A national water authority is renewing the reagent analysers in its monitoring stations. It buys by open tender, so any supplier's pump must fit the same frame, tubes and controls. It needs an eight-channel micro syringe pump to draw watery reagents and dose them into eight measuring cells.

All channels dose equal volumes together. A channel that is not wanted must send its liquid back to its source, and on loss of power every channel must open to its source. Station staff work alone, so one syringe must be exchangeable by hand from the front, with the pump in place.

The pump stands upright in a dry, closed cabinet whose interlocked door guards moving parts and cuts the supply. The cabinet holds the reagent bottles and keeps every outlet line open.

| Target or limit | Value |
|---|---|
| Yearly volume | 300 pumps |
| Volume per channel and stroke | 2.5 mL |
| Smallest dose step | 0.5 µL or less |
| Volume error, full stroke, any channel | 1 % or less |
| Time for a full stroke | 1.5 s or less |
| Liquid pressure | 0.15 MPa |
| Working force on all plungers together | 180 N |
| Supply | 24 V DC, 3 A at most |
| Control | RS-232, RS-485 and CAN |
| Fixing to the frame | four M4 screws, 180 mm across by 239 mm high |
| Tube connections | 1/4-28 UNF, flat-bottomed, for 1/16 in tube |
| Room, without tubes and mating plug | 210 wide, 280 high, 175 mm deep |
| Mass | 4.5 kg or less |
| Cabinet air | 10 to 40 °C |

## Design

## What eight plungers ask

A 7.28 mm bore has 41.6 mm², so 2.5 mL takes a 60 mm stroke. At 0.15 MPa the liquid pushes 41.6 × 0.15 = 6.2 N on a piston, or 50 N on eight. I estimate the seals at 100 N. The brief's 180 N covers both and gives 22.5 N a channel.

The 0.5 µL step allows 0.012 mm of travel. A 1 % volume error allows about 0.036 mm on the bore, which calls for precision-bore glass.

Two cases are worse than normal work: all plungers jam, or one outer plunger jams alone, 72.8 mm off centre.

## One drive or eight, and where it goes

| Choice | Taken | Alternative, and why it loses |
|---|---|---|
| Drives | One motor, and a three-way valve per channel | Eight motors. One that fits a 20.8 mm pitch holds about 0.02 to 0.04 N m, and less at speed. A 22.5 N channel on a 6 mm lead asks 0.035 N m. |
| Screw position | Behind the front plate, with an arm through a slot | In the syringes' plane. A 61 mm carriage in mid-row moves the outer syringes about 200 mm apart, past the frame's 180 mm screws. |
| Motor | Beside the screw, with a 20:30 belt | In line. With the same lead a half step is 0.015 mm, or 0.62 µL, over the limit. |

The pitch of 20.8 mm holds valves 16 mm wide and two tube nuts of 9.5 mm per channel. The row is 145.6 mm between its outer axes.

## From motor to plungers

A 0.9° half step through the belt and a 6 mm lead moves the carriage 0.9 × 20/30 × 6/360 = 0.01 mm, or 0.42 µL. At 900 rpm the motor gives 60 mm/s.

With the screw at 0.62 efficiency, the belt at 0.95 and 0.02 N m of nut drag, 180 N asks (180 × 0.006 / (2π × 0.62) + 0.02) / (1.5 × 0.95) = 0.21 N m. I estimate the NEMA 17 motor's pull-out torque at 0.35 N m at 900 rpm.

Two 708 angular contact bearings, back to back and rated 3.3 kN, hold the screw both ways without play. A 626 floats at the top. The self-adjusting nut is rated 550 N.

The syringes stand 55.5 mm ahead of the screw, so 180 N makes 10 N m. Four ball bushes on two 12 mm shafts take it, with 28 mm between centres: 9,990 / 28 / 2 = 178 N each, of 695 N. The processor limits working current to about 250 N of thrust. If one outer channel jams alone, a bush sees √(248² + 325²) = 409 N, of 510 N static. A jam at speed adds the rotor's inertia, still to be worked out.

## Keeping thrust out of the sheet

The 3 mm front plate would bend under the syringes' thrust. The valve spacer therefore has an apron with four M4 screws through the plate into a 10 mm spine, which carries both bearing blocks. Dowels put the valve head in line with the drive.

At the top the nut's flange meets the top block; at the bottom the carriage meets the bearing block. Both stops lie round the screw. The pistons are still 0.4 mm from their liners at the upper stop, so homing against it loads no syringe.

## Syringes that come out by hand

Each plunger ends in a button in a fork. The thumb screw's 3.98 mm shank fits 4 H7 holes in button and seat, and carries the stroke without relying on friction. Even with the screw loose, nominal play is 0.04 mm, or 1.7 µL: under 0.1 % of a stroke.

To change a syringe, lower the carriage before opening the door, which cuts the supply, take out the thumb screw, push the plunger up and unscrew the barrel. The syringe uses the same 1/4-28 thread as the tubes.

Liquid touches only glass, PTFE, PPSU, PPS and FKM. A PTFE liner keeps it off the steel cap.

## Pieces at 300 a year

At this volume I cut and fold standard stock, without moulds.

| Pieces | Material | Process and what it asks |
|---|---|---|
| Base, spine, blocks, motor plate, carriage, crossbar, valve spacer and cover | aluminium 6061-T6 | milled; rounded inner corners |
| Front plate; slotted panel | aluminium 5052-H32 | laser-cut, plate reamed, panel folded |
| Covers, chassis, home flag | steel DC01, 1 mm | laser-cut and folded; 1 mm inside bends |
| Manifold | PPSU, unfilled | milled; every passage a straight drilling |
| Caps, plungers, thumb screws, bearing spacer | stainless steel 303 | turned |
| Plunger seats | aluminium 6061-T6 | turned, then flats and fork milled |
| Pistons, liners, sleeves | PTFE | turned |
| Clamp bushes | acetal | turned |
| Two boards | FR4 | etched, placed, soldered |

Spine and front plate hold about 220 cm³. In steel they would add some 1.1 kg and break the mass limit.

I buy the motor, belt drive, screw with nut, bearings, shafts, glass, valves, encoder, photosensor, rings and fasteners.

## Wires and tubes

No cable moves. Each valve has a plugged pair with slack to a board behind the plate. A ten-core lead and a supply pair run from there through a split grommet to the main board. Supply and all three buses share a 15-pin D-sub at the rear. The sixteen tube ports face up.

## Building and servicing it

1. Join carriage, nut and screw, clamp the screw's bearings in their block, then add shafts, top block and spine.
2. Fit motor, belt, base, chassis with main board, and front plate.
3. Add the crossbar and set its steady rods at both ends of the stroke; add valve spacer and panel.
4. Fit valves and syringes to the manifold, test for leaks, mount it whole and add the valve cover.
5. Pin the plungers, fit and plug in the valve board, and close the two covers at the rear.

The base's window gives access to belt and motor screws. The manifold comes off to the front with all its valves, once the cover is off, the plungers are unpinned and the valves are unplugged.

## Check against the brief

| Target | Verdict |
|---|---|
| 300 a year | not costed |
| 2.5 mL | met: 41.6 mm² × 60 mm |
| Step 0.5 µL | to be tested; a half step is 0.42 µL, but belt and seals give a little |
| Volume error 1 % | to be tested; depends on bore and on reversal correction |
| Stroke in 1.5 s | to be tested; 1.0 s at full speed, plus ramps, but 2.5 mL/s in a 1 mm tube bore loses at least 0.1 MPa a metre, all that suction has; the buyer must give the tubes' bore and length |
| 0.15 MPa | to be tested for leaks; valves are rated 0.2 MPa |
| 180 N | to be tested; needs 0.21 of an estimated 0.35 N m |
| 24 V, 3 A | to be tested; valves take 8 × 0.154 = 1.23 A, leaving 42 W for a 20 W shaft load, losses and logic |
| Three buses | to be tested |
| Frame screws | met: 4.5 mm holes at 180 × 239 |
| Tube connections | met, for nuts up to 9.5 mm across |
| Room | met: 187 × 254 × 157.5 mm of 210 × 280 × 175, over thumb screws and rear connector |
| Mass | met: 3.8 kg of 4.5 |
| 10 to 40 °C | to be tested, once the manifold has a dowel slot |
| Equal doses | to be tested with the volume error; the common carriage gives equal strokes, but the bores differ a little |
| Unwanted liquid returned | met: each channel has its own valve |
| Open to source without power | met: the valves' rest position |
| Syringe changed by hand | to be tested; no tool is needed, but only 9.8 mm is free between barrels for the fingers |

Trade-offs and open points:

- The screw does not lock itself. Seal friction, an estimated 100 N, holds the carriage's weight of under 10 N when power is off.
- Full driver current could give 420 N and overload a ball bush in an outer jam, so safety there rests on the processor's limit. That stays open: 687 N on 510 N calls for stronger bushes or a current limit in hardware.
- A syringe that seizes alone can spoil its PTFE piston: 250 N is 25 MPa on the 10 mm² that push it, and 42 MPa on the barbs' 6 mm² that pull it. The rod needs a broader shoulder and broader barbs, or the piston a stronger material.
- There is no relief valve, and the plungers run in the open; both rely on the cabinet.
- About 25 µL stays in each barrel at home.
- The manifold sits on two round dowel holes 83.2 mm apart, and PPSU grows more than aluminium when warm, by about 0.05 mm over 20 K. The fit has less play, so one hole must become a slot.

design.py (build123d, millimetres) builds the pieces and their assembly, and ends with product, the parts list, where each made piece names the folder of its shop programs. Its other words: bodies: what moves as one, the first standing still; joins: how the copies of a body hold; joints: a tree, each at 0 in the pose drawn; stops: copies that meet at the end of a range; couples: gears, screws, belts and cables; cables: drawn only; order: each copy with the way it comes from, and how far; show: about six seconds of the product at work; yearly: how many are made in a year; spec: the ratings, loads, sizes and flows of such a product; drives: what moves each axis; tools: tool points with their payload; unit: two parts of one bought reducer or screw; tolerances: datums, sizes and fits that matter, by piece. Part 1 of 3:

FILE: design.py
"""Eight-channel syringe pump: one stepper, belt and lead screw move eight 2.5 mL syringes, each with its own three-way valve.

x runs from the front plate's face to the rear, y along the row of syringes, z up. The carriage stands at home, at the top of its stroke.
"""

import functools
import math

from build123d import *


# ---- Screws and fits
THREAD_PITCH = {2: 0.4, 3: 0.5, 4: 0.7, 6.35: 25.4 / 28, 8: 1, 12: 6}  # 12: the lead screw's lead
TAP_DRILL = {2: 1.6, 3: 2.5, 4: 3.3, 6.35: 5.5}
CLEARANCE = {2: 2.2, 3: 3.4, 4: 4.5}
COUNTERBORE = {3: (6, 3.4), 4: (8, 4.4)}  # diameter, depth
COUNTERSINK_D, FLAT_HEAD_D = 6.8, 6.72  # ISO 10642 M3
FLAT_HEAD_SINK = (COUNTERSINK_D - FLAT_HEAD_D) / 2
CLINCH_HOLE = 4.2
WIDE_HOLE, WIDE_COUNTERBORE = 4, 6.5  # M3, where a fold's tolerance or a setting needs room
DOWEL_D, DOWEL_L, DOWEL_DEPTH = 3, 10, 6
DOWEL_SEAT_D = 2.98  # the side that a dowel is pressed into
DOWEL_SLOT_L, DOWEL_SLOT_W = 4, DOWEL_D + 0.03  # takes the second dowel of a pair and points at the first, so that their distance may scatter
DOWEL_POSITION = 0.01  # the zone for each hole of a pair that has no slot
LEAD_IN, PILOT_RUN = 0.4, 0.6
UNF = 6.35  # 1/4-28 UNF, flat-bottomed: syringe sockets and tube ports

# ---- Channels and stroke
CHANNELS, CHANNEL_PITCH = 8, 20.8
CHANNEL_Y = [(k - (CHANNELS - 1) / 2) * CHANNEL_PITCH for k in range(CHANNELS)]
SYRINGE_X, SEAT_Z = -23, 111.5
STROKE, OVERTRAVEL, BACK_OFF = 60, 1, 0.2  # home lies BACK_OFF below where the nut meets the top block
PISTON_GAP = 0.4  # left under the liners at that stop, so that no stall there reaches a syringe

# ---- Belt drive: HTD 3M, 20 to 30 teeth, so that a half step is 0.01 mm
BELT_PITCH, BELT_TEETH, BELT_W, BELT_BACK, BELT_LAND = 3, 60, 9, 0.8, 0.38
BELT_TOOTH = [(0.35, 1.15), (0.65, 0.94), (0.88, 0.55), (1.1, 0)]
SCREW_TEETH, MOTOR_TEETH = 30, 20
SCREW_PULLEY_R, MOTOR_PULLEY_R = (n * BELT_PITCH / math.tau for n in (SCREW_TEETH, MOTOR_TEETH))
BELT_RUNS = BELT_TEETH * BELT_PITCH - math.pi * (SCREW_PULLEY_R + MOTOR_PULLEY_R)
CENTRES = (BELT_RUNS + math.sqrt(BELT_RUNS**2 - 8 * (SCREW_PULLEY_R - MOTOR_PULLEY_R) ** 2)) / 4
BELT_LEAN = math.asin((SCREW_PULLEY_R - MOTOR_PULLEY_R) / CENTRES)
BELT_RUN = CENTRES * math.cos(BELT_LEAN)
PULLEY_Z, PULLEY_HUB_L, PULLEY_FLANGE_T, PULLEY_FACE = 12, 7.5, 1.2, 10.3
PULLEY_SET_Z = PULLEY_HUB_L / 2
BELT_Z = PULLEY_Z + PULLEY_HUB_L + PULLEY_FLANGE_T + PULLEY_FACE / 2
SCREW_X = 32.5
MOTOR_X = SCREW_X + CENTRES

# ---- Motor, NEMA 17
MOTOR_Z, MOTOR_SIDE, MOTOR_L, MOTOR_CORNER, MOTOR_FRONT, MOTOR_REAR = 38, 42.3, 48, 4.5, 8, 9
MOTOR_PILOT, MOTOR_SQUARE, MOTOR_SHAFT_D, MOTOR_SHAFT_L, MOTOR_THREAD_L = 22, 31, 5, 24, 4.5
MOTOR_HOLES = [(i * MOTOR_SQUARE / 2, j * MOTOR_SQUARE / 2) for i in (-1, 1) for j in (-1, 1)]
MOTOR_PILOT_SLOT, MOTOR_LEAD_Z, LEAD_D = MOTOR_PILOT + 0.2, 42.6, 1.2
FLAT_DEPTH = 0.5

# ---- Base; level pieces have their origin on the lead screw's axis
BASE_T, BASE_W, BASE_CORNER = 8, 94, 7
PLATE_T, REAR_X = 3, 113.5
BASE_FRONT, BASE_REAR = PLATE_T - SCREW_X, REAR_X - SCREW_X
BASE_WINDOW_X, BASE_WINDOW = 27, (90, 37, 4)  # centre; length, width, corner radius; opens belt and motor screws from below
SPINE_T, CORE_W = 10, 62
SPINE_X = PLATE_T + SPINE_T / 2 - SCREW_X
FOOT_SCREWS = [(SPINE_X, y) for y in (-14, 14)]
POSTS = [(59.5, y) for y in (-26, 26)]
CHASSIS_FEET = [(71.5, y) for y in (-24, 24)]

# ---- Front plate; holes in upright pieces are (y, height above the floor)
PLATE_W, HEIGHT = 187, 254
PLATE_CORNER = 1  # so that no corner cuts
MOUNT_D, MOUNT_EDGE = 4.5, 3.5
MOUNT_HOLES = [(s * (PLATE_W / 2 - MOUNT_EDGE), z) for s in (-1, 1) for z in (BASE_T + MOUNT_EDGE, HEIGHT - MOUNT_EDGE)]
ARM_SLOT_W, ARM_SLOT_Z = 17, (36, 150)
PLATE_SCREWS = [(y, z) for y in (-24, 24) for z in (60, 120, 165)]
PLATE_DOWELS, PLATE_DOWEL_SINK = [(0, z) for z in (28, 181)], 0.2  # put the valve head in line with the drive
TAB_Z, TAB_L, TAB_SLOT_W, TAB_PLAY, TAB_LEAD_IN = (45, 160), 12, 3, 0.6, 1  # the covers hook in here

# ---- Spine, bearing block, motor plate and top block
SPINE_TOP, SPINE_WINDOW_Z, SPINE_WINDOW_R = 200.5, (50, 146), 5  # the window's round corners clear the carriage's arm at both stops
SPINE_TOP_Y, FOOT_THREAD_L, SMALL_THREAD_L = (-CHANNEL_PITCH, CHANNEL_PITCH), 10, 6.5  # a key passes between the valves
BLOCK_FRONT = PLATE_T + SPINE_T - SCREW_X
BLOCK_SCREW_Y, BLOCK_DOWEL_Y, BLOCK_THREAD_L = (-10.5, 10.5), (-27, 27), 8.5
BEARING_BLOCK_T, BEARING_BLOCK_REAR, BEARING_RELIEF_D = 16, 17, 18.5
MAIN_BEARING, TOP_BEARING = (8, 22, 7), (6, 19, 6)  # 708 and 626: bore, outside, width; clamping the two 708 back to back preloads them
SHIM = (15, 21, 0.5)  # DIN 988; its thickness is chosen so that the motor plate clamps the outer rings
MAIN_BEARING_Z, MAIN_SEAT_DEPTH = MOTOR_Z + SHIM[2], SHIM[2] + 2 * MAIN_BEARING[2]
RETAINER_SCREWS = [(x, y) for x in (1.5, 11.5) for y in (-25, 25)]
MOTOR_PLATE_T, MOTOR_PLATE_W, MOTOR_PLATE_REAR, TENSION_TRAVEL = 5, 60, 75.5, 3
MOTOR_PLATE_Z = MOTOR_Z - MOTOR_PLATE_T
SHAFT_D, SHAFTS, SHAFT_SET_L = 12, [(-7.5, y) for y in (-19.5, 19.5)], 5
TOP_BLOCK_T, TOP_BLOCK_REAR, TOP_BLOCK_TAIL_W, TOP_SEAT_DEPTH, TOP_RELIEF_D = 9, 19.5, 30, 7, 12

# ---- Carriage and nut
CARRIAGE_Z = MOTOR_Z + BEARING_BLOCK_T + STROKE + OVERTRAVEL
CARRIAGE_H, CARRIAGE_W, CARRIAGE_FRONT, CARRIAGE_REAR, CARRIAGE_TAIL_W = 58.8, 61, -18.5, 17.5, 24
# Two bushes on each shaft take the plungers' 10 N m: 178 N each at work, of 695 N, and 246 N if the plungers jam at the working current, of 510 N static.
BALL_BUSH_D, BALL_BUSH_L, BALL_BUSH_LIP_D = 19, 28, 16  # ISO 10285, series 1
BALL_BUSH_SEAT_DEPTH = 2 * BALL_BUSH_L + 0.1
BALL_BUSH_Z = CARRIAGE_Z + CARRIAGE_H - BALL_BUSH_SEAT_DEPTH
ARM_W, ARM_H, ARM_THREAD_L = 15, 25, 11
ARM_SCREWS = [(0, CARRIAGE_Z + z) for z in (6, 19)]
ARM_DOWELS = [(y, CARRIAGE_Z + ARM_H / 2) for y in (-4.5, 4.5)]
NUT_FLANGE_D, NUT_FLANGE_T, NUT_FLATS, NUT_BODY_D, NUT_BODY_L, NUT_PCD, NUT_THREAD_L, SCREW_WAY_D = 35, 5, 24, 20, 35, 26.5, 7.5, 14
NUT_SCREWS = [(NUT_PCD / 2 * math.cos(math.radians(a)), NUT_PCD / 2 * math.sin(math.radians(a))) for a in (30, 150, 210, 330)]
NUT_Z, NUT_SEAT_DEPTH = CARRIAGE_Z + CARRIAGE_H, NUT_BODY_L + 1
TOP_BLOCK_Z = NUT_Z + NUT_FLANGE_T + BACK_OFF
TOP_BLOCK_TOP = TOP_BLOCK_Z + TOP_BLOCK_T
BLOCK_MID_Z = (MOTOR_Z + BEARING_BLOCK_T / 2, TOP_BLOCK_Z + TOP_BLOCK_T / 2)

# ---- Lead screw, Tr12 x 6 (P3), right hand, bought with its nut and with these ends; heights from its lower end
SCREW_D, SCREW_STARTS = 12, 2
LEAD = THREAD_PITCH[SCREW_D]
JOURNAL_D, SHOULDER_D, SPACER_D, SPACER_BORE, SPACER_T, LOCK_NUT_T, FLAT_L = 6, 8.5, 11.5, 8.1, 1.5, 4, 10
BEARING_FROM = MAIN_BEARING_Z - PULLEY_Z
LOCK_FROM = BEARING_FROM - SPACER_T - LOCK_NUT_T - 0.3
LOCK_TO = BEARING_FROM - 0.4
THREAD_FROM = BEARING_FROM + 2 * MAIN_BEARING[2]
TOP_SEAT_FROM = TOP_BLOCK_Z + 0.5 - PULLEY_Z
SCREW_L = TOP_BLOCK_TOP + 8 - PULLEY_Z

# ---- Slotted panel, crossbar, steady rods and seats
PANEL_X, PANEL_W, PANEL_Z, PANEL_T = -13.5, 178, (19.5, 199.5), 1.2
SLOT_W, SLOT_Z = 11, (33.5, 128)
PANEL_SCREW_Y, ROD_BLOCK_Z = (-58, 58), (28, 181)
ROD_D, ROD_X, ROD_Y = 6, -6, (-2 * CHANNEL_PITCH, 2 * CHANNEL_PITCH)
ROD_BLOCK_L, ROD_BLOCK_H, ROD_BLOCK_SCREW_Y, ROD_THREAD_L = 128, 11, (-20.5, 20.5), 6
ROD_L = ROD_BLOCK_Z[1] - ROD_BLOCK_Z[0] - ROD_BLOCK_H
ROD_BLOCK_T = -PANEL_X - PANEL_T
CROSSBAR_T, CROSSBAR_L, CROSSBAR_Z, CROSSBAR_END_TOP = 11, 160, (104.5, 140), 130
CROSSBAR_X = ROD_X - CROSSBAR_T / 2
ARM_FRONT = CROSSBAR_X + CROSSBAR_T - SCREW_X
DRY_BUSH_D, DRY_BUSH_L, DRY_BUSH_DEPTH, ROD_WAY_D = 8, 10, 10.5, 6.6
SEAT_D, SEAT_L, SEAT_SPIGOT_D, SEAT_SPIGOT_L, SEAT_PRESS, SEAT_BORE_DEPTH = 9, 12.2, 7, 10.5, 0.04, 13.2
SEAT_POCKET, SEAT_POCKET_DEPTH = (10, 8.2, 2.5), 5  # takes the seat's flats before its spigot grips, and so sets the fork upright
SEAT_FLATS, SPIGOT_LEAD_IN = SEAT_POCKET[1] - 0.05, (0.2, 0.8)
BUTTON_D, BUTTON_H = 6.5, 7.5
PIN_HOLE_D, PIN_PLAY = 4, 0.02  # H7/f7: the thumb screw's shank is a fitted pin in button and seat, and carries the stroke
BUTTON_SINK_D = 6.3  # 90 degrees, in the button's front: the seat for the bush's cone
FORK_W, FORK_FLOOR = BUTTON_D + 0.5, CROSSBAR_X - SYRINGE_X - BUTTON_D / 2
BUSH_D, BUSH_L, BUSH_NOSE_D, BUSH_BORE = 8, 5, 4.4, 4.05
BUSH_CONE, BUSH_SINK = (BUSH_D - BUSH_NOSE_D) / 2, (BUTTON_SINK_D - BUSH_NOSE_D) / 2
THUMB_D, THUMB_HEAD_L, THUMB_SHANK_D, THUMB_SHANK_L, THUMB_THREAD_L, THUMB_HEX, THUMB_HEX_DEPTH = 7.5, 9.7, PIN_HOLE_D - PIN_PLAY, 19.5, 5.5, 4, 3.5
THUMB_RELIEF = 1.2
BUSH_X = SYRINGE_X - BUTTON_D / 2 + BUSH_SINK - BUSH_L

# ---- Valve head
HEAD_W, HEAD_TOP, HEAD_R, HEAD_EDGE = 183, 236, 3, 0.5
SPACER_Z, SPACER_DEPTH = 200, -PANEL_X
MANIFOLD_Z, MANIFOLD_L, MANIFOLD_T, VALVE_COVER_T = 204, 166, 14.5, 19.5
HEAD_SCREWS, HEAD_NOTCH = [(y, 216) for y in (-87.5, 87.5)], (8, 4.2)
APRON_W, APRON_H, APRON_T, APRON_ROOT_R = 68, 13, 11.5, 5.5  # behind the panel; takes the thrust from the valve spacer to the spine
APRON_SCREWS = [(y, SPACER_Z - APRON_H / 2) for y in (-27, -14, 14, 27)]
VALVE_Z, VALVE_PORT_PITCH, PASSAGE_D, PORT_DEPTH, PORT_THREAD_L = 217, 4.6, 1.6, 8, 6.6
TUBE_PASSAGE_D = 1.2  # leaves a floor for a 1/16 in tube to stop on
ORIFICE_D, PASSAGE_RUN, MANIFOLD_RECESS = 1.5, 0.9, (MANIFOLD_L + 0.4, MANIFOLD_T + 0.1)
TUBE_PORT_OFFSET = 4.8  # room for nuts of 9.5 side by side
PORT_Y = [y + s * TUBE_PORT_OFFSET for y in CHANNEL_Y for s in (-1, 1)]
ORIFICE_Y = [y + k * VALVE_PORT_PITCH for y in CHANNEL_Y for k in (-1, 0, 1)]
VALVE_BODY, VALVE_WINDOW, COIL_D, VALVE_L = (16, 19, 8), (17, 20, 3), 12.6, 24.5
VALVE_SCREWS, VALVE_THREAD_L = [(-5.2, -6.5), (5.2, 6.5)], 4.7
VALVE_PIN, VALVE_PIN_D, VALVE_PIN_L, VALVE_PIN_HOLE = (5.2, -6.5), 1.5, 1.5, (1.6, 2)  # a valve seats one way round only
CHAMBER_Z, ROCKER_PIVOT, ROCKER_SWING = 2.5, 4.2, 10
TIE_Z = 231  # the row of screws and dowels above the valves
MANIFOLD_SCREW_Y, MANIFOLD_SCREW_Z = [k * CHANNEL_PITCH for k in (-3, 0, 3)], (207.5, 226.5)  # from the front, under the cover
MANIFOLD_SCREWS, HEAD_GROOVE = [(y, z) for y in MANIFOLD_SCREW_Y for z in MANIFOLD_SCREW_Z], (7, 2)  # the cover's grooves for their heads: width, depth
HEAD_DOWELS, HEAD_DOWEL_L = [(k * CHANNEL_PITCH, TIE_Z) for k in (-2, 2)], 22
SPACER_SCREWS = [(0, TIE_Z), *((s * y, z) for s in (-1, 1) for y, z in ((87, TIE_Z), (87, 205), (2 * CHANNEL_PITCH, 203.5)))]

# ---- Syringe, 2.5 mL
BORE, GLASS_D, BARREL_Z, TICKS = 7.28, 11, (119, 201), 25
GLASS_LEAD_IN = (0.4, 1.1)  # 20 degrees at both ends of the bore, for the rings
CAP_D, CAP_Z, CAP_H, CAP_RELIEF, CAP_THREAD_TO, CAP_NOSE_D, CAP_L = 12.7, 196, 7, 1.5, 13.2, 5.3, 15.3
CAP_RECESS, GLUE_GAP = BARREL_Z[1] - CAP_Z, 0.06  # the glass stands square on the recess's floor
LINER_STEM_D, LINER_BORE, LINER_TIP_D, LINER_RING_Z = 2.8, 1.4, 5, -2.4
LINER_PLUG_L, LINER_NOSE, LINER_L = CAP_RECESS - BACK_OFF - PISTON_GAP, CAP_L - CAP_RECESS, MANIFOLD_Z + PORT_DEPTH - BARREL_Z[1]
SLEEVE_FLANGE_D, SLEEVE_FLANGE_T, SLEEVE_L, SLEEVE_BORE, SLEEVE_RING_Z = 9, 1.5, 5.5, 4.6, 3.8
PLUG_D, PISTON_L, RING_Z, RING = 7.24, 7.5, (2.5, 5), (5.5, 1)  # piston, liner and sleeve slip into the glass at PLUG_D
PISTON_LIP_D, PISTON_LIP_L = 7.32, 0.5  # pressed on the glass ahead of the rings
PISTON_GROOVE, PLUG_GROOVE = (5.5, 1.1), (5.6, 1.3)  # diameter, width: 11% of squeeze where a ring slides, 16% where it stands
PISTON_Z = CAP_Z - PISTON_L
PLUNGER_D, PLUNGER_L = 4, PISTON_Z - SEAT_Z
# The piston is pressed warm onto the rod's barbed tip, and shrinks back behind the barbs. Shoulder and nose push it with 10 mm2, the barbs pull it with 6.
PISTON_HOLE_D, PISTON_MOUTH_D, BARB_GROOVE_W = 2.8, 3, 0.6
TIP_D, TIP_NOSE_D, TIP_L = PISTON_HOLE_D + 0.04, 2.5, 6
BARBS, BARB_D, BARB_L, BARB_LAND, BARB_NECK = 5, 3.1, 0.55, 0.1, 0.6
BARB_PULL = 0.03  # the piston's grooves lie so much higher than the barbs, which draw it onto the rod's shoulder
BARB_Z = [BARB_NECK + k * (BARB_NECK + BARB_L) for k in range(BARBS)]

# ---- Covers, chassis and flag, folded from sheet
SHEET_T, BEND_R = 1, 1
BRUSHED_EDGE = 0.2  # panel, covers and chassis are too thin to tumble, and have their cut edges broken by brushing
COVER_W, COVER_TOP, COVER_GAP, COVER_LIP, COVER_FLANGE = 65, 205, 0.5, 8, 15
COVER_TOP_REAR, TAB_REACH, RELIEF, PANEL_DEPTH = 111, 3, 0.5, -PANEL_X - COVER_GAP
VENT_X, VENT_L, VENT_W, VENT_Z = 83.2, 38, 5.5, [40.2 + 10.6 * k for k in range(5)]
GROMMET_AT, GROMMET_HOLE, GROMMET_BORE, GROMMET_FLANGE = (37.8, 173.3), 10, 7, (13, 1.5)
LEAD_SLOT_W = 6  # from the grommet to the front edge, so that the cover slides off past the leads
LIP_TAB_L = 4.5  # holds the roof's free corner
CHASSIS_W, CHASSIS_FOOT_L, CHASSIS_X = 58, 14.5, REAR_X - SHEET_T
CHASSIS_NOTCH_X = SCREW_X + BASE_WINDOW_X + BASE_WINDOW[0] / 2 - CHASSIS_X  # its foot stays clear of the base's window
REAR_VENT_L, REAR_VENT_Z = 34, [*VENT_Z, 160, 170, 180]
DSUB_Z, DSUB_SCREW_PITCH, DSUB_CUTOUT = 130, 33.3, (10.5, 27, 2)  # DA-15, IEC 60807-3
DSUB_SCREWS = [(0, DSUB_Z + s * DSUB_SCREW_PITCH / 2) for s in (-1, 1)]
COVER_SCREW_Y, COVER_SCREW_Z = 23.5, (25, DSUB_Z, 178)  # the middle pair takes the push on the host plug
FLAG_Z, FLAG_FOOT, FLAG_REACH, FLAG_BLADE_W, FLAG_TRAVEL = (NUT_Z - 24.5, NUT_Z - 8), 12, 13, 6, 2
FLAG_LEAD = 2  # the last stretch before home, in which the carriage creeps
FLAG_SCREWS = [(-7.5, FLAG_Z[0] + z) for z in (4.5, 12)]
SENSOR_SCREW_Y, ENCODER_SCREWS, ENCODER_SET_Z = (-9.5, 9.5), [(-15.5, 0), (15.5, 0)], 5

# ---- Boards: their parts face the front, so a board's own x runs along -y
BOARD_T, BOARD_HOLE = 1.6, 3.2
XH, PH = (2.5, 4.9, 5.75, 7, 9.8), (2, 3.9, 4.5, 6, 8)  # JST series: pitch, length beyond the pins, width, height, height with plug
PH_SIDE_ENTRY = (4.8, 7.6)  # height above the board, depth
VALVE_BOARD_END, VALVE_BOARD_H, VALVE_BOARD_Z, VALVE_STANDOFF_L = 50, 43, 208.5, 30
VALVE_BOARD_NOTCH = (67.4, 20)  # clears the cover
VALVE_BOARD_EAR, EAR_X = (11, 7), (CHANNEL_PITCH, -3 * CHANNEL_PITCH)  # for the upper standoffs, above the valves' way out
VALVE_BOARD_HOLES = [*((x, 24) for x in EAR_X), *((x, -17) for x in (-38.5, 38.5))]
VALVE_BOARD_X = PLATE_T + VALVE_STANDOFF_L + BOARD_T
VALVE_SOCKET_PITCH = 8  # along the top edge between the ears, with their mouths up
VALVE_SOCKETS = [(sum(EAR_X) / 2 + ((CHANNELS - 1) / 2 - k) * VALVE_SOCKET_PITCH, (VALVE_BOARD_H - PH_SIDE_ENTRY[1]) / 2) for k in range(CHANNELS)]
VALVE_SIGNAL_SOCKET, VALVE_POWER_SOCKET = (45, 3.5), (46, -16.7)
MAIN_BOARD_W, MAIN_BOARD_H, MAIN_BOARD_Z, MAIN_STANDOFF_L = 56, 104, 146, 8
MAIN_BOARD_HOLES = [(x, y) for x in (-23, 23) for y in (-47, 47)]
MAIN_BOARD_X = CHASSIS_X - MAIN_STANDOFF_L
SIGNAL_SOCKET, POWER_SOCKET, MOTOR_SOCKET, ENCODER_SOCKET, SENSOR_SOCKET = (22, 18), (22, 37), (-22.5, -34), (-8, 46), (6, 46)

UP = (Align.CENTER, Align.CENTER, Align.MIN)
DOWN = (Align.CENTER, Align.CENTER, Align.MAX)


def mirrored(half):
    """A closed outline of (x, y, radius) corners, from its half at -y."""
    return [*half, *((x, -y, r) for x, y, r in reversed(half))]


BASE_OUTLINE = mirrored([(BASE_FRONT, BASE_CORNER - BASE_W / 2, 0), (BASE_FRONT + BASE_CORNER, -BASE_W / 2, 0), (BASE_REAR - BASE_CORNER, -BASE_W / 2, 0), (BASE_REAR, BASE_CORNER - BASE_W / 2, 0)])
BEARING_BLOCK_OUTLINE = mirrored([(BLOCK_FRONT, -CORE_W / 2, 0), (BEARING_BLOCK_REAR, -CORE_W / 2, 4)])
MOTOR_PLATE_OUTLINE = mirrored([(BLOCK_FRONT + 0.5, -MOTOR_PLATE_W / 2, 2), (MOTOR_PLATE_REAR, -MOTOR_PLATE_W / 2, 4)])
TOP_BLOCK_OUTLINE = mirrored([(BLOCK_FRONT, -CORE_W / 2, 0), (-1.5, -CORE_W / 2, 2), (4.5, -TOP_BLOCK_TAIL_W / 2, 6), (TOP_BLOCK_REAR, -TOP_BLOCK_TAIL_W / 2, 1)])
CARRIAGE_OUTLINE = mirrored([(CARRIAGE_FRONT, -CARRIAGE_W / 2, 4), (-3, -CARRIAGE_W / 2, 10), (CARRIAGE_REAR, -CARRIAGE_TAIL_W / 2, 2)])
CROSSBAR_H = CROSSBAR_Z[1] - CROSSBAR_Z[0]
CROSSBAR_OUTLINE = [(s * y, z, r) for s in (1, -1) for y, z, r in [(CROSSBAR_L / 2, 0, 2), (CROSSBAR_L / 2, CROSSBAR_END_TOP - CROSSBAR_Z[0], 2), (50, CROSSBAR_H, 5)][::s]]
NOTCH_SIDE = [(VALVE_BOARD_NOTCH[0] / 2, VALVE_BOARD_NOTCH[1], 1), (VALVE_BOARD_NOTCH[0] / 2, 0, 0)]
NEAR_EAR, FAR_EAR = ([(x + s * VALVE_BOARD_EAR[0] / 2, VALVE_BOARD_H + up * VALVE_BOARD_EAR[1], 1 + up) for s, up in ((1, 0), (1, 1), (-1, 1), (-1, 0))] for x in EAR_X)
VALVE_BOARD_OUTLINE = [(x, y - VALVE_BOARD_H / 2, r) for x, y, r in [*NOTCH_SIDE, (VALVE_BOARD_END, 0, 0), (VALVE_BOARD_END, VALVE_BOARD_H, 0), *NEAR_EAR, *FAR_EAR[:3], (FAR_EAR[3][0], 0, 0),
                                                                     *((-x, y, r) for x, y, r in NOTCH_SIDE[::-1])]]
SPACER_H = HEAD_TOP - SPACER_Z
SPACER_OUTLINE = [(s * y, z, r) for s in (1, -1) for y, z, r in [(APRON_W / 2, -APRON_H, HEAD_R), (APRON_W / 2, 0, APRON_ROOT_R), (HEAD_W / 2, 0, HEAD_R), (HEAD_W / 2, SPACER_H, HEAD_R)][::s]]
VALVE_STANDOFFS = [(-x, VALVE_BOARD_Z + y) for x, y in VALVE_BOARD_HOLES]
MAIN_STANDOFFS = [(-x, MAIN_BOARD_Z + y) for x, y in MAIN_BOARD_HOLES]
ROD_BLOCK_SCREWS = [(y, z) for z in ROD_BLOCK_Z for y in ROD_BLOCK_SCREW_Y]
PANEL_SCREWS = [(y, z) for z in ROD_BLOCK_Z for y in PANEL_SCREW_Y]
BLOCK_SCREWS = [(y, z) for z in BLOCK_MID_Z for y in BLOCK_SCREW_Y]
BLOCK_DOWELS = [(y, z) for z in BLOCK_MID_Z for y in BLOCK_DOWEL_Y]
BLOCK_DOWEL_HOLES, BLOCK_DOWEL_SLOTS = BLOCK_DOWELS[::2], BLOCK_DOWELS[1::2]  # both holes lie on one side, which keeps the blocks in line
(PLATE_DOWEL_SLOT, PLATE_DOWEL_HOLE), (HEAD_DOWEL_HOLE, HEAD_DOWEL_SLOT) = PLATE_DOWELS, HEAD_DOWELS
COVER_SCREWS = [(s * COVER_SCREW_Y, z) for s in (-1, 1) for z in COVER_SCREW_Z]
TAB_SLOT_Y, LIP_TAB_Z = COVER_W / 2 + COVER_GAP - TAB_SLOT_W / 2, COVER_TOP - COVER_LIP + LIP_TAB_L / 2
TAB_SLOTS = [([(s * TAB_SLOT_Y, z) for s in (-1, 1) for z in TAB_Z], TAB_L + TAB_PLAY), ([(TAB_SLOT_Y, LIP_TAB_Z)], LIP_TAB_L + TAB_PLAY)]  # places, length


# ---- Features


def outline(corners):
    """A face from (x, y, radius) corners, anticlockwise."""
    with BuildSketch() as face:
        Polygon(*[c[:2] for c in corners], align=None)
        for x, y, radius in corners:
            if radius:
                fillet(face.vertices().sort_by_distance((x, y, 0))[0], radius)
    return face.sketch


def lying(points, datum, z=0):
    """Holes of an upright piece that is built lying flat, its lower edge on y = 0."""
    return [(y, height - datum, z) for y, height in points]


def entering(points, way):
    """Places for holes that are drilled at these points along a direction."""
    return [Plane(origin=p, z_dir=-Vector(way)).location for p in points]


def drill_depth(thread, depth):
    return round(depth + 1.5 * THREAD_PITCH[thread] + 0.05, 1)


def pilot(d):
    """The drill that goes before a reamer."""
    return round(d - 0.2, 1)


def tapped(points, way, thread, depth):
    """Blind tapped holes, with the tap drill's run-out."""
    with Locations(*entering(points, way)):
        Cylinder(thread / 2, depth, align=DOWN, mode=Mode.SUBTRACT)
        Cylinder(TAP_DRILL[thread] / 2, drill_depth(thread, depth), align=DOWN, mode=Mode.SUBTRACT)


def drilled(points, way, d, depth):
    with Locations(*entering(points, way)):
        Cylinder(d / 2, depth, align=DOWN, mode=Mode.SUBTRACT)


def reamed(points, way, d, depth, blind=False):
    """H7 holes with a lead-in; a blind one's pilot hole goes a little further."""
    with Locations(*entering(points, way)):
        Cylinder(d / 2, depth, align=DOWN, mode=Mode.SUBTRACT)
        Cone(d / 2, d / 2 + LEAD_IN, LEAD_IN, align=DOWN, mode=Mode.SUBTRACT)
        if blind:
            Cylinder(pilot(d) / 2, depth + PILOT_RUN, align=DOWN, mode=Mode.SUBTRACT)


def slotted(points, way, depth, turn=0):
    """Dowel slots with a lead-in, along x unless they are turned."""
    for point in points:
        mouth = Plane(origin=point, x_dir=X.rotate(Axis.Z, turn), z_dir=way)
        with BuildSketch(mouth) as slot:
            SlotOverall(DOWEL_SLOT_L, DOWEL_SLOT_W)
        extrude(slot.sketch, depth, mode=Mode.SUBTRACT)
        with BuildSketch(mouth) as lead_in:
            SlotOverall(DOWEL_SLOT_L + 2 * LEAD_IN, DOWEL_SLOT_W + 2 * LEAD_IN)
        extrude(lead_in.sketch, LEAD_IN, taper=45, mode=Mode.SUBTRACT)


def counterbored(points, way, thread, depth):
    drilled(points, way, CLEARANCE[thread], depth)
    drilled(points, way, *COUNTERBORE[thread])


def countersunk(points, way, depth):
    with Locations(*entering(points, way)):
        CounterSinkHole(CLEARANCE[3] / 2, COUNTERSINK_D / 2, depth, 90)


def section(profile):
    """The half section of a turned piece from (diameter, z) corners."""
    with BuildSketch(Plane.XZ) as half:
        Polygon(*[(d / 2, z) for d, z in profile], align=None)
    return half.sketch


def folded(corners, thickness, radius):
    """The section of a folded strip, whose outer face runs anticlockwise through the corners."""
    points = [Vector(*c) for c in corners]
    inward = [(b - a).normalized().rotate(Axis.Z, 90) * thickness for a, b in zip(points, points[1:])]
    inner = [points[0] + inward[0], *(p + a + b for p, a, b in zip(points[1:], inward, inward[1:])), points[-1] + inward[-1]]
    bend = [0, *[1] * (len(corners) - 2), 0]
    return outline([*((p.X, p.Y, k * (radius + thickness)) for p, k in zip(points, bend)), *((p.X, p.Y, k * radius) for p, k in zip(inner[::-1], bend))])


X, Y, Z = Vector(1, 0, 0), Vector(0, 1, 0), Vector(0, 0, 1)


# ---- Frame


def make_base():
    with BuildPart() as base:
        extrude(outline(BASE_OUTLINE), BASE_T)
        with BuildSketch():
            with Locations((BASE_WINDOW_X, 0)):
                RectangleRounded(*BASE_WINDOW)
        extrude(amount=BASE_T, mode=Mode.SUBTRACT)
        counterbored(FOOT_SCREWS, Z, 4, BASE_T)
        counterbored(POSTS + CHASSIS_FEET, Z, 3, BASE_T)
    return base.part


def make_front_plate():
    """Each valve comes out to the rear through its window."""
    with BuildPart() as plate:
        with BuildSketch():
            RectangleRounded(PLATE_W, HEIGHT - BASE_T, PLATE_CORNER, align=(Align.CENTER, Align.MIN))
            with Locations((0, sum(ARM_SLOT_Z) / 2 - BASE_T)):
                SlotOverall(ARM_SLOT_Z[1] - ARM_SLOT_Z[0], ARM_SLOT_W, rotation=90, mode=Mode.SUBTRACT)
            for places, length in TAB_SLOTS:
                with Locations(*lying(places, BASE_T)):
                    Rectangle(TAB_SLOT_W, length, mode=Mode.SUBTRACT)
            with Locations(*[(y, VALVE_Z - BASE_T) for y in CHANNEL_Y]):
                RectangleRounded(*VALVE_WINDOW, mode=Mode.SUBTRACT)
        extrude(amount=PLATE_T)
        drilled(lying(MOUNT_HOLES, BASE_T), Z, MOUNT_D, PLATE_T)
        drilled(lying(ROD_BLOCK_SCREWS + APRON_SCREWS, BASE_T), Z, CLEARANCE[4], PLATE_T)
        reamed(lying([HEAD_DOWEL_HOLE], BASE_T), Z, DOWEL_D, PLATE_T)
        slotted(lying([HEAD_DOWEL_SLOT], BASE_T), Z, PLATE_T)
        reamed(lying([PLATE_DOWEL_HOLE], BASE_T, PLATE_T), -Z, DOWEL_D, PLATE_T)
        slotted(lying([PLATE_DOWEL_SLOT], BASE_T, PLATE_T), -Z, PLATE_T, turn=90)
        countersunk(lying(PLATE_SCREWS + VALVE_STANDOFFS, BASE_T), Z, PLATE_T)
        countersunk(lying(SPACER_SCREWS, BASE_T, PLATE_T), -Z, PLATE_T)
    return plate.part


def make_spine():
    tall = SPINE_TOP - BASE_T
    with BuildPart() as spine:
        with BuildSketch():
            Rectangle(CORE_W, tall, align=(Align.CENTER, Align.MIN))
            with Locations((0, sum(SPINE_WINDOW_Z) / 2 - BASE_T)):
                RectangleRounded(ARM_SLOT_W, SPINE_WINDOW_Z[1] - SPINE_WINDOW_Z[0], SPINE_WINDOW_R, mode=Mode.SUBTRACT)
        extrude(amount=SPINE_T)
        counterbored(lying(BLOCK_SCREWS, BASE_T), Z, 4, SPINE_T)
        reamed(lying(BLOCK_DOWEL_HOLES, BASE_T, SPINE_T), -Z, DOWEL_D, SPINE_T)
        slotted(lying(BLOCK_DOWEL_SLOTS, BASE_T, SPINE_T), -Z, DOWEL_DEPTH)
        reamed(lying(PLATE_DOWELS, BASE_T), Z, DOWEL_SEAT_D, SPINE_T)
        drilled(lying(PLATE_SCREWS, BASE_T), Z, 3, SPINE_T)  # M3
        drilled(lying(ROD_BLOCK_SCREWS + APRON_SCREWS, BASE_T), Z, 4, SPINE_T)  # M4
        tapped([(y, 0, SPINE_T / 2) for _, y in FOOT_SCREWS], Y, 4, FOOT_THREAD_L)
        tapped([(y, tall, SPINE_T / 2) for y in SPINE_TOP_Y], -Y, 3, SMALL_THREAD_L)
    return spine.part


def block_fixings(thickness):
    """What both blocks have: seats for the guide shafts with a set screw each, and screws and dowels to the spine."""
    reamed([(x, y, thickness) for x, y in SHAFTS], -Z, SHAFT_D, thickness)
    for x, y in SHAFTS:
        drilled([(x, math.copysign(CORE_W / 2, y), thickness / 2)], (0, -y, 0), 4, CORE_W / 2 - abs(y))  # M4
    tapped([(BLOCK_FRONT, y, thickness / 2) for y in BLOCK_SCREW_Y], X, 4, BLOCK_THREAD_L)
    reamed([(BLOCK_FRONT, y, thickness / 2) for y in BLOCK_DOWEL_Y], X, DOWEL_SEAT_D, DOWEL_DEPTH, blind=True)


def make_bearing_block():
    with BuildPart() as block:
        extrude(outline(BEARING_BLOCK_OUTLINE), BEARING_BLOCK_T)
        reamed([(0, 0)], Z, MAIN_BEARING[1], MAIN_SEAT_DEPTH)
        drilled([(0, 0)], Z, BEARING_RELIEF_D, BEARING_BLOCK_T)
        tapped(RETAINER_SCREWS, Z, 4, BLOCK_THREAD_L)
        block_fixings(BEARING_BLOCK_T)
    return block.part


def make_top_block():
    with BuildPart() as block:
        extrude(outline(TOP_BLOCK_OUTLINE), TOP_BLOCK_T)
        reamed([(0, 0)], Z, TOP_BEARING[1], TOP_SEAT_DEPTH)
        drilled([(0, 0)], Z, TOP_RELIEF_D, TOP_BLOCK_T)
        drilled(ENCODER_SCREWS, Z, 3, TOP_BLOCK_T)  # M3
        tapped([(TOP_BLOCK_REAR, y, TOP_BLOCK_T / 2) for y in SENSOR_SCREW_Y], -X, 3, SMALL_THREAD_L)
        block_fixings(TOP_BLOCK_T)
        reamed(SHAFTS, Z, SHAFT_D, TOP_BLOCK_T)
    return block.part


def make_motor_plate():
    """Carries the motor in slots that tension the belt, and shuts the main bearings in."""
    with BuildPart() as plate:
        extrude(outline(MOTOR_PLATE_OUTLINE), MOTOR_PLATE_T)
        with BuildSketch():
            Circle(BEARING_RELIEF_D / 2)
            with Locations((CENTRES, 0)):
                SlotCenterToCenter(TENSION_TRAVEL, MOTOR_PILOT_SLOT)
                with Locations(*MOTOR_HOLES):
                    SlotCenterToCenter(TENSION_TRAVEL, CLEARANCE[3])
        extrude(amount=MOTOR_PLATE_T, mode=Mode.SUBTRACT)
        drilled(RETAINER_SCREWS, Z, CLEARANCE[4], MOTOR_PLATE_T)
        drilled(POSTS, Z, 3, MOTOR_PLATE_T)  # M3
    return plate.part


def make_rod_block():
    """Carries the slotted panel, and the steady rods in wide holes, so that they can be set to the carriage; z = 0 is its front, and the rods meet it at -y."""
    with BuildPart() as block:
        Box(ROD_BLOCK_L, ROD_BLOCK_H, ROD_BLOCK_T, align=UP)
        counterbored([(y, 0) for y in ROD_BLOCK_SCREW_Y], Z, 4, ROD_BLOCK_T)
        drilled([(y, 0) for y in PANEL_SCREW_Y], Z, 3, ROD_BLOCK_T)  # M3
        for d, depth in ((WIDE_HOLE, ROD_BLOCK_H), (WIDE_COUNTERBORE, COUNTERBORE[3][1])):
            drilled([(y, ROD_BLOCK_H / 2, ROD_BLOCK_T + ROD_X) for y in ROD_Y], -Y, d, depth)
    return block.part


# ---- Drive


def make_bearing_spacer():
    with BuildPart() as spacer:
        Cylinder(SPACER_D / 2, SPACER_T, align=UP)
        Hole(SPACER_BORE / 2)
    return spacer.part


def make_carriage():
    with BuildPart() as carriage:
        extrude(outline(CARRIAGE_OUTLINE), CARRIAGE_H)
        with Locations((ARM_FRONT, 0, 0)):
            Box(CARRIAGE_FRONT - ARM_FRONT, ARM_W, ARM_H, align=(Align.MIN, Align.CENTER, Align.MIN))
        reamed([(x, y, CARRIAGE_H) for x, y in SHAFTS], -Z, BALL_BUSH_D, BALL_BUSH_SEAT_DEPTH)
        drilled(SHAFTS, Z, BALL_BUSH_LIP_D, CARRIAGE_H)
        reamed([(0, 0, CARRIAGE_H)], -Z, NUT_BODY_D, NUT_SEAT_DEPTH)
        drilled([(0, 0)], Z, SCREW_WAY_D, CARRIAGE_H)
        tapped([(x, y, CARRIAGE_H) for x, y in NUT_SCREWS], -Z, 3, NUT_THREAD_L)
        tapped([(ARM_FRONT, y, z - CARRIAGE_Z) for y, z in ARM_SCREWS], X, 4, ARM_THREAD_L)
        reamed([(ARM_FRONT, y, z - CARRIAGE_Z) for y, z in ARM_DOWELS], X, DOWEL_SEAT_D, DOWEL_DEPTH, blind=True)
        tapped([(CARRIAGE_REAR, y, z - CARRIAGE_Z) for y, z in FLAG_SCREWS], -X, 3, SMALL_THREAD_L)
    return carriage.part


def make_crossbar():
    """z = 0 is its front."""
    with BuildPart() as bar:
        extrude(outline(CROSSBAR_OUTLINE), CROSSBAR_T)
        with BuildSketch():
            with Locations(*[(y, SEAT_Z - CROSSBAR_Z[0]) for y in CHANNEL_Y]):
                RectangleRounded(*SEAT_POCKET)
        extrude(amount=SEAT_POCKET_DEPTH, mode=Mode.SUBTRACT)
        chamfer([edge for wire in bar.faces().sort_by(Axis.Z)[0].inner_wires() for edge in wire.edges()], LEAD_IN)
        reamed([(y, SEAT_Z - CROSSBAR_Z[0], SEAT_POCKET_DEPTH) for y in CHANNEL_Y], Z, SEAT_SPIGOT_D, CROSSBAR_T)
        counterbored(lying(ARM_SCREWS, CROSSBAR_Z[0]), Z, 4, CROSSBAR_T)
        reamed(lying(ARM_DOWELS, CROSSBAR_Z[0], CROSSBAR_T), -Z, DOWEL_D, CROSSBAR_T)
        reamed([(y, CROSSBAR_H, CROSSBAR_T / 2) for y in ROD_Y], -Y, DRY_BUSH_D, DRY_BUSH_DEPTH, blind=True)
        drilled([(y, 0, CROSSBAR_T / 2) for y in ROD_Y], Y, ROD_WAY_D, CROSSBAR_H)
    return bar.part


def seat_profile():
    spigot, (step, taper) = SEAT_SPIGOT_D + SEAT_PRESS, SPIGOT_LEAD_IN
    return [(0, -SEAT_SPIGOT_L), (spigot - 2 * step, -SEAT_SPIGOT_L), (spigot, taper - SEAT_SPIGOT_L), (spigot, -SEAT_POCKET_DEPTH), (SEAT_D, -SEAT_POCKET_DEPTH), (SEAT_D, SEAT_L), (0, SEAT_L)]


def make_plunger_seat():
    """A post with two flats, whose fork takes the plunger's button; z = 0 is the crossbar's front."""
    with BuildPart() as seat:
        revolve(section(seat_profile()), Axis.Z)
        Box(2 * SEAT_D, SEAT_FLATS, 3 * SEAT_L, mode=Mode.INTERSECT)
        with Locations((0, 0, FORK_FLOOR)):
            Box(FORK_W, 2 * SEAT_D, SEAT_L, align=UP, mode=Mode.SUBTRACT)
        mouth = FORK_W / 2 + LEAD_IN
        with BuildSketch(Plane.XZ):
            Polygon((-FORK_W / 2, SEAT_L - LEAD_IN), (FORK_W / 2, SEAT_L - LEAD_IN), (mouth, SEAT_L), (-mouth, SEAT_L), align=None)
        extrude(amount=SEAT_D, both=True, mode=Mode.SUBTRACT)
        reamed([(0, 0, FORK_FLOOR)], -Z, PIN_HOLE_D, SEAT_BORE_DEPTH - SEAT_L + FORK_FLOOR, blind=True)
        Hole(3 / 2)  # M3
    return seat.part


def thumb_screw_profile():
    tip = -THUMB_SHANK_L - THUMB_THREAD_L
    return [(0, tip), (2.3, tip), (3, tip + 0.35), (3, -THUMB_SHANK_L - THUMB_RELIEF), (2.3, -THUMB_SHANK_L - THUMB_RELIEF), (2.3, -THUMB_SHANK_L), (PIN_HOLE_D - 0.6, -THUMB_SHANK_L), (THUMB_SHANK_D, 0.3 - THUMB_SHANK_L),
            (THUMB_SHANK_D, 0), (THUMB_D - 1, 0), (THUMB_D, 0.5), (THUMB_D, THUMB_HEAD_L - 0.5), (THUMB_D - 1, THUMB_HEAD_L), (0, THUMB_HEAD_L)]


def make_thumb_screw():
    with BuildPart() as screw:
        revolve(section(thumb_screw_profile()), Axis.Z)
        with BuildSketch(Plane.XY.offset(THUMB_HEAD_L)):
            RegularPolygon(THUMB_HEX / 2, 6, major_radius=False)
        extrude(amount=-THUMB_HEX_DEPTH, mode=Mode.SUBTRACT)
        drilled([(0, 0, THUMB_HEAD_L)], -Z, THUMB_HEX, THUMB_HEX_DEPTH + 1)  # room for the broach's chips
    return screw.part


def make_clamp_bush():
    """Its cone, at the top, seats in the button's countersink, closes on the shank like a ferrule, and presses the button into the fork."""
    with BuildPart() as bush:
        Cylinder(BUSH_D / 2, BUSH_L, align=UP)
        chamfer(bush.edges().group_by(Axis.Z)[-1], BUSH_CONE)
        Hole(BUSH_BORE / 2)
    return bush.part


# ---- Valve head: z = 0 is each piece's front, y = 0 its lower edge


def make_valve_spacer():
    """Its apron hangs below that edge, and is screwed through the front plate to the spine."""
    with BuildPart() as spacer:
        with BuildSketch():
            RectangleRounded(HEAD_W, SPACER_H, HEAD_R, align=(Align.CENTER, Align.MIN))
        extrude(amount=SPACER_DEPTH)
        chamfer(spacer.faces().sort_by(Axis.Z)[0].edges(), HEAD_EDGE)
        extrude(Pos(0, 0, SPACER_DEPTH) * outline(SPACER_OUTLINE), APRON_T, dir=-Z)
        chamfer(spacer.faces().sort_by(Axis.Z)[-1].edges(), HEAD_EDGE)  # the seam at the front plate
        with BuildSketch():
            with Locations(*[(y, VALVE_Z - SPACER_Z) for y in CHANNEL_Y]):
                RectangleRounded(*VALVE_WINDOW)
        extrude(amount=SPACER_DEPTH, mode=Mode.SUBTRACT)
        drilled(lying(HEAD_SCREWS, SPACER_Z), Z, 4, SPACER_DEPTH)  # M4
        reamed(lying(HEAD_DOWELS, SPACER_Z, SPACER_DEPTH), -Z, DOWEL_SEAT_D, SPACER_DEPTH)
        counterbored(lying(APRON_SCREWS, SPACER_Z, SPACER_DEPTH - APRON_T), Z, 4, APRON_T)
        tapped(lying(MANIFOLD_SCREWS, SPACER_Z), Z, 3, SMALL_THREAD_L)
        tapped(lying(SPACER_SCREWS, SPACER_Z, SPACER_DEPTH), -Z, 3, BLOCK_THREAD_L)
    return spacer.part


MANIFOLD_H, MANIFOLD_AXIS, VALVE_ROW = HEAD_TOP - MANIFOLD_Z, SYRINGE_X - PANEL_X + MANIFOLD_T, VALVE_Z - MANIFOLD_Z
ORIFICE_DEPTH = MANIFOLD_T - MANIFOLD_AXIS + TUBE_PASSAGE_D / 2
GROOVE_L = MANIFOLD_SCREW_Z[1] - MANIFOLD_Z
VALVE_PINS = [(y + VALVE_PIN[0], VALVE_ROW + VALVE_PIN[1], MANIFOLD_T) for y in CHANNEL_Y]


def make_manifold():
    """Each syringe socket leads to its valve's middle port, and the two tube ports on top to the outer ones."""
    sockets, ports = [(y, 0, MANIFOLD_AXIS) for y in CHANNEL_Y], [(y, MANIFOLD_H, MANIFOLD_AXIS) for y in PORT_Y]
    with BuildPart() as manifold:
        Box(MANIFOLD_L, MANIFOLD_H, MANIFOLD_T, align=(Align.CENTER, Align.MIN, Align.MIN))
        for points, way, passage, reach in ((sockets, Y, PASSAGE_D, VALVE_ROW), (ports, -Y, TUBE_PASSAGE_D, MANIFOLD_H - VALVE_ROW)):
            drilled(points, way, UNF, PORT_THREAD_L)  # 1/4-28 UNF
            drilled(points, way, TAP_DRILL[UNF], PORT_DEPTH)
            drilled(points, way, passage, reach + PASSAGE_RUN)
        drilled([(y, VALVE_ROW, MANIFOLD_T) for y in ORIFICE_Y], -Z, ORIFICE_D, ORIFICE_DEPTH)
        tapped([(y + u, VALVE_ROW + v, MANIFOLD_T) for y in CHANNEL_Y for u, v in VALVE_SCREWS], -Z, 2, VALVE_THREAD_L)
        drilled(VALVE_PINS, -Z, *VALVE_PIN_HOLE)
        drilled(lying(MANIFOLD_SCREWS, MANIFOLD_Z), Z, CLEARANCE[3], MANIFOLD_T)
        reamed(lying(HEAD_DOWELS, MANIFOLD_Z, MANIFOLD_T), -Z, DOWEL_D, DOWEL_DEPTH, blind=True)
    return manifold.part

def make_valve_cover():
    with BuildPart() as cover:
        with BuildSketch():
            RectangleRounded(HEAD_W, MANIFOLD_H, HEAD_R, align=(Align.CENTER, Align.MIN))
        extrude(amount=VALVE_COVER_T)
        chamfer(cover.faces().filter_by(Axis.Z).edges(), HEAD_EDGE)
        with Locations((0, MANIFOLD_H / 2, VALVE_COVER_T)):
            Box(MANIFOLD_RECESS[0], MANIFOLD_H + 2, MANIFOLD_RECESS[1], align=DOWN, mode=Mode.SUBTRACT)
        with BuildSketch(Plane.XY.offset(VALVE_COVER_T - MANIFOLD_RECESS[1])):
            with Locations(*[(y, GROOVE_L / 2) for y in MANIFOLD_SCREW_Y]):
                SlotCenterToCenter(GROOVE_L, HEAD_GROOVE[0], rotation=90)
        extrude(amount=-HEAD_GROOVE[1], mode=Mode.SUBTRACT)
        with BuildSketch():
            with Locations(*[(y + math.copysign(HEAD_NOTCH[0] / 2, y), z - MANIFOLD_Z) for y, z in HEAD_SCREWS]):
                SlotCenterToCenter(HEAD_NOTCH[0], HEAD_NOTCH[0])
        extrude(amount=HEAD_NOTCH[1], mode=Mode.SUBTRACT)
        drilled(lying(HEAD_SCREWS, MANIFOLD_Z), Z, CLEARANCE[4], VALVE_COVER_T)
    return cover.part


# ---- Syringe


def make_glass_barrel():
    """Its scale has a tick for each 0.1 mL, and a long one for each 0.5."""
    length, (step, taper) = BARREL_Z[1] - BARREL_Z[0], GLASS_LEAD_IN
    with BuildPart() as barrel:
        revolve(section([(BORE + 2 * step, 0), (GLASS_D, 0), (GLASS_D, length), (BORE + 2 * step, length), (BORE, length - taper), (BORE, taper)]), Axis.Z)
        for k in range(1, TICKS + 1):
            span = 50 if k % 5 == 0 else 25
            with BuildSketch(Plane.XZ.rotated((0, 0, 185))):
                with Locations((GLASS_D / 2, CAP_Z - BARREL_Z[0] - k * STROKE / TICKS)):
                    Rectangle(0.3, 0.3)
            revolve(axis=Axis.Z, revolution_arc=span, mode=Mode.SUBTRACT)
    return barrel.part


def cap_profile():
    c, core = 0.3, UNF - 1.2
    return [(GLASS_D + GLUE_GAP, 0), (CAP_D - 2 * c, 0), (CAP_D, c), (CAP_D, CAP_H - c), (CAP_D - 2 * c, CAP_H), (core, CAP_H), (core, CAP_H + CAP_RELIEF), (UNF, CAP_H + CAP_RELIEF),
            (UNF, CAP_THREAD_TO - 0.6), (CAP_NOSE_D, CAP_THREAD_TO), (CAP_NOSE_D, CAP_L - (CAP_NOSE_D - LINER_TIP_D) / 2), (LINER_TIP_D, CAP_L), (LINER_STEM_D, CAP_L), (LINER_STEM_D, CAP_RECESS), (GLASS_D + GLUE_GAP, CAP_RECESS)]


def make_syringe_cap():
    with BuildPart() as cap:
        revolve(section(cap_profile()), Axis.Z)
    return cap.part


def ring_grooves(heights, groove):
    d, width = groove
    for z in heights:
        revolve(section([(d, z - width / 2), (GLASS_D, z - width / 2), (GLASS_D, z + width / 2), (d, z + width / 2)]), Axis.Z, mode=Mode.SUBTRACT)


def liner_profile():
    c, stem = 0.3, LINER_STEM_D - 0.04
    return [(LINER_BORE, -LINER_PLUG_L), (PLUG_D - 2 * c, -LINER_PLUG_L), (PLUG_D, c - LINER_PLUG_L), (PLUG_D, 0), (stem, 0), (stem, LINER_NOSE), (LINER_TIP_D, LINER_NOSE), (LINER_TIP_D, LINER_L), (LINER_BORE, LINER_L)]


def make_cap_liner():
    """Keeps the liquid off the cap. Its ring seals in the glass; its tip is flanged over the cap's nose, which presses it on the socket's floor."""
    with BuildPart() as liner:
        revolve(section(liner_profile()), Axis.Z)
        ring_grooves([LINER_RING_Z], PLUG_GROOVE)
    return liner.part


def sleeve_profile():
    c, flange = 0.3, SLEEVE_FLANGE_D
    return [(SLEEVE_BORE, -SLEEVE_FLANGE_T), (flange - 2 * c, -SLEEVE_FLANGE_T), (flange, c - SLEEVE_FLANGE_T), (flange, 0), (PLUG_D, 0), (PLUG_D, SLEEVE_L - LEAD_IN), (PLUG_D - 2 * LEAD_IN, SLEEVE_L), (SLEEVE_BORE, SLEEVE_L)]


def make_guide_sleeve():
    """Guides the rod loosely. Only its ring holds it in the glass, so that it pulls out with the plunger for cleaning."""
    with BuildPart() as sleeve:
        revolve(section(sleeve_profile()), Axis.Z)
        ring_grooves([SLEEVE_RING_Z], PLUG_GROOVE)
    return sleeve.part


def barb_profile(z):
    """A square back, a land and a ramp; the last ramp runs down to the nose that enters the piston."""
    back = PLUNGER_L + z
    return [(TIP_D, back), (BARB_D, back), (BARB_D, back + BARB_LAND), (TIP_NOSE_D, PLUNGER_L + TIP_L) if z == BARB_Z[-1] else (TIP_D, back + BARB_L)]


def plunger_profile():
    c, half = LEAD_IN, BUTTON_H / 2
    return [(0, -half), (BUTTON_D - 2 * c, -half), (BUTTON_D, c - half), (BUTTON_D, half - c), (BUTTON_D - 2 * c, half), (PLUNGER_D, half), (PLUNGER_D, PLUNGER_L), (TIP_D, PLUNGER_L),
            *(corner for z in BARB_Z for corner in barb_profile(z)), (0, PLUNGER_L + TIP_L)]


def make_plunger():
    with BuildPart() as plunger:
        revolve(section(plunger_profile()), Axis.Z)
        with Locations(*entering([(-BUTTON_D / 2, 0, 0)], X)):
            CounterSinkHole(PIN_HOLE_D / 2, BUTTON_SINK_D / 2, BUTTON_D, 90)
    return plunger.part


def piston_profile():
    lip = PISTON_L - PISTON_LIP_L
    return [(0, 0), (PLUG_D - 0.2, 0), (PLUG_D, 0.1), (PLUG_D, lip - LEAD_IN), (PISTON_LIP_D, lip), (PISTON_LIP_D, PISTON_L), (0, PISTON_L)]


def make_piston():
    """Its lip seals and wipes the bore; the two rings back it up. The barbs are round, so that turning the rod undoes nothing."""
    with BuildPart() as piston:
        revolve(section(piston_profile()), Axis.Z)
        ring_grooves(RING_Z, PISTON_GROOVE)
        with Locations(*entering([(0, 0)], Z)):
            CounterSinkHole(PISTON_HOLE_D / 2, PISTON_MOUTH_D / 2, TIP_L, 90)
        drilled([(0, 0, z + BARB_PULL) for z in BARB_Z], Z, BARB_D, BARB_GROOVE_W)
    return piston.part


# ---- Sheet metal


def cut_edges(sheet, thickness):
    """Both edges of a folded sheet's rim, slots and windows; round holes stay square for screws and clinch nuts."""
    rim = sheet.faces().filter_by(lambda face: face.area < thickness * face.outer_wire().length / 2)
    return [edge for face in sheet.faces() - rim for edge in face.edges() if edge in rim.edges() and not edge.is_closed]


def make_slotted_panel():
    """z = 0 is its front, y = 0 its lower edge."""
    tall = PANEL_Z[1] - PANEL_Z[0]
    with BuildPart() as panel:
        extrude(Plane.XZ * folded([(-PANEL_W / 2, PANEL_DEPTH), (-PANEL_W / 2, 0), (PANEL_W / 2, 0), (PANEL_W / 2, PANEL_DEPTH)], PANEL_T, PANEL_T), tall, dir=Y)
        with BuildSketch():
            with Locations(*[(y, sum(SLOT_Z) / 2 - PANEL_Z[0]) for y in CHANNEL_Y]):
                SlotOverall(SLOT_Z[1] - SLOT_Z[0], SLOT_W, rotation=90)
        extrude(amount=PANEL_T, mode=Mode.SUBTRACT)
        drilled(lying(PANEL_SCREWS, PANEL_Z[0]), Z, CLEARANCE[3], PANEL_T)
        chamfer(cut_edges(panel, PANEL_T), BRUSHED_EDGE)
    return panel.part


COVER_FRONT, COVER_FOOT, BEND_OUT = PLATE_T + COVER_GAP, BASE_T + COVER_GAP, BEND_R + SHEET_T


def cover_tab(length):
    """Its lead-in lifts the cover into the front plate's slot."""
    with BuildPart() as tab:
        Box(TAB_REACH, SHEET_T, length)
        chamfer(tab.edges().filter_by(Axis.Y).group_by(Axis.X)[0], TAB_LEAD_IN)
    return tab.part


def cover_wall(side, top):
    """A side wall up to this height, with its vents, two tabs in front and a flange at the rear. The covers' origin is under the front plate's face."""
    outer, inner, tab = side * COVER_W / 2, side * (COVER_W / 2 - COVER_FLANGE), cover_tab(TAB_L)
    with BuildPart() as wall:
        extrude(Pos(0, 0, COVER_FOOT) * folded([(COVER_FRONT, outer), (REAR_X, outer), (REAR_X, inner)][::-side], SHEET_T, BEND_R), top - COVER_FOOT, dir=Z)
        with Locations((REAR_X - SHEET_T / 2, (inner + outer - side * (BEND_OUT + RELIEF)) / 2, top)):
            Box(SHEET_T, COVER_FLANGE - BEND_OUT - RELIEF, COVER_TOP - top, align=UP)
        with Locations(*[(COVER_FRONT - TAB_REACH / 2, outer - side * SHEET_T / 2, z) for z in TAB_Z]):
            add(tab)
        with BuildSketch(Plane.XZ):
            with Locations(*[(VENT_X, z) for z in VENT_Z]):
                SlotOverall(VENT_L, VENT_W)
        extrude(amount=COVER_W, both=True, mode=Mode.SUBTRACT)
        drilled([(REAR_X, side * COVER_SCREW_Y, z) for z in COVER_SCREW_Z], -X, WIDE_HOLE, SHEET_T)
    return wall.part


COVER_WALL_TOP, SIDE_COVER_TOP = COVER_TOP - BEND_OUT - 2 * RELIEF, COVER_TOP - COVER_LIP - COVER_GAP


def make_rear_cover():
    # The near wall and the roof; the far wall is a piece of its own, as the brake can't fold so deep a U
    roof = folded([(COVER_W / 2, COVER_TOP - COVER_LIP), (COVER_W / 2, COVER_TOP), (-COVER_W / 2, COVER_TOP), (-COVER_W / 2, COVER_WALL_TOP)], SHEET_T, BEND_R)
    tab = cover_tab(LIP_TAB_L)
    with BuildPart() as cover:
        add(cover_wall(-1, COVER_WALL_TOP))
        extrude(Plane.YZ.offset(COVER_FRONT) * roof, COVER_TOP_REAR - COVER_FRONT, dir=X)
        with Locations((COVER_FRONT - TAB_REACH / 2, (COVER_W - SHEET_T) / 2, LIP_TAB_Z)):
            add(tab)
        drilled([(GROMMET_AT[0], -COVER_W / 2, GROMMET_AT[1])], Y, GROMMET_HOLE, SHEET_T)
        with Locations((GROMMET_AT[0], -COVER_W / 2, GROMMET_AT[1])):
            Box(GROMMET_AT[0], SHEET_T, LEAD_SLOT_W, align=(Align.MAX, Align.MIN, Align.CENTER), mode=Mode.SUBTRACT)
        chamfer(cut_edges(cover, SHEET_T), BRUSHED_EDGE)
    return cover.part


def make_side_cover():
    with BuildPart() as cover:
        add(cover_wall(1, SIDE_COVER_TOP))
        chamfer(cut_edges(cover, SHEET_T), BRUSHED_EDGE)
    return cover.part


CHASSIS_TOP, CHASSIS_REACH = SPINE_TOP + SHEET_T, CHASSIS_X - PLATE_T - COVER_GAP
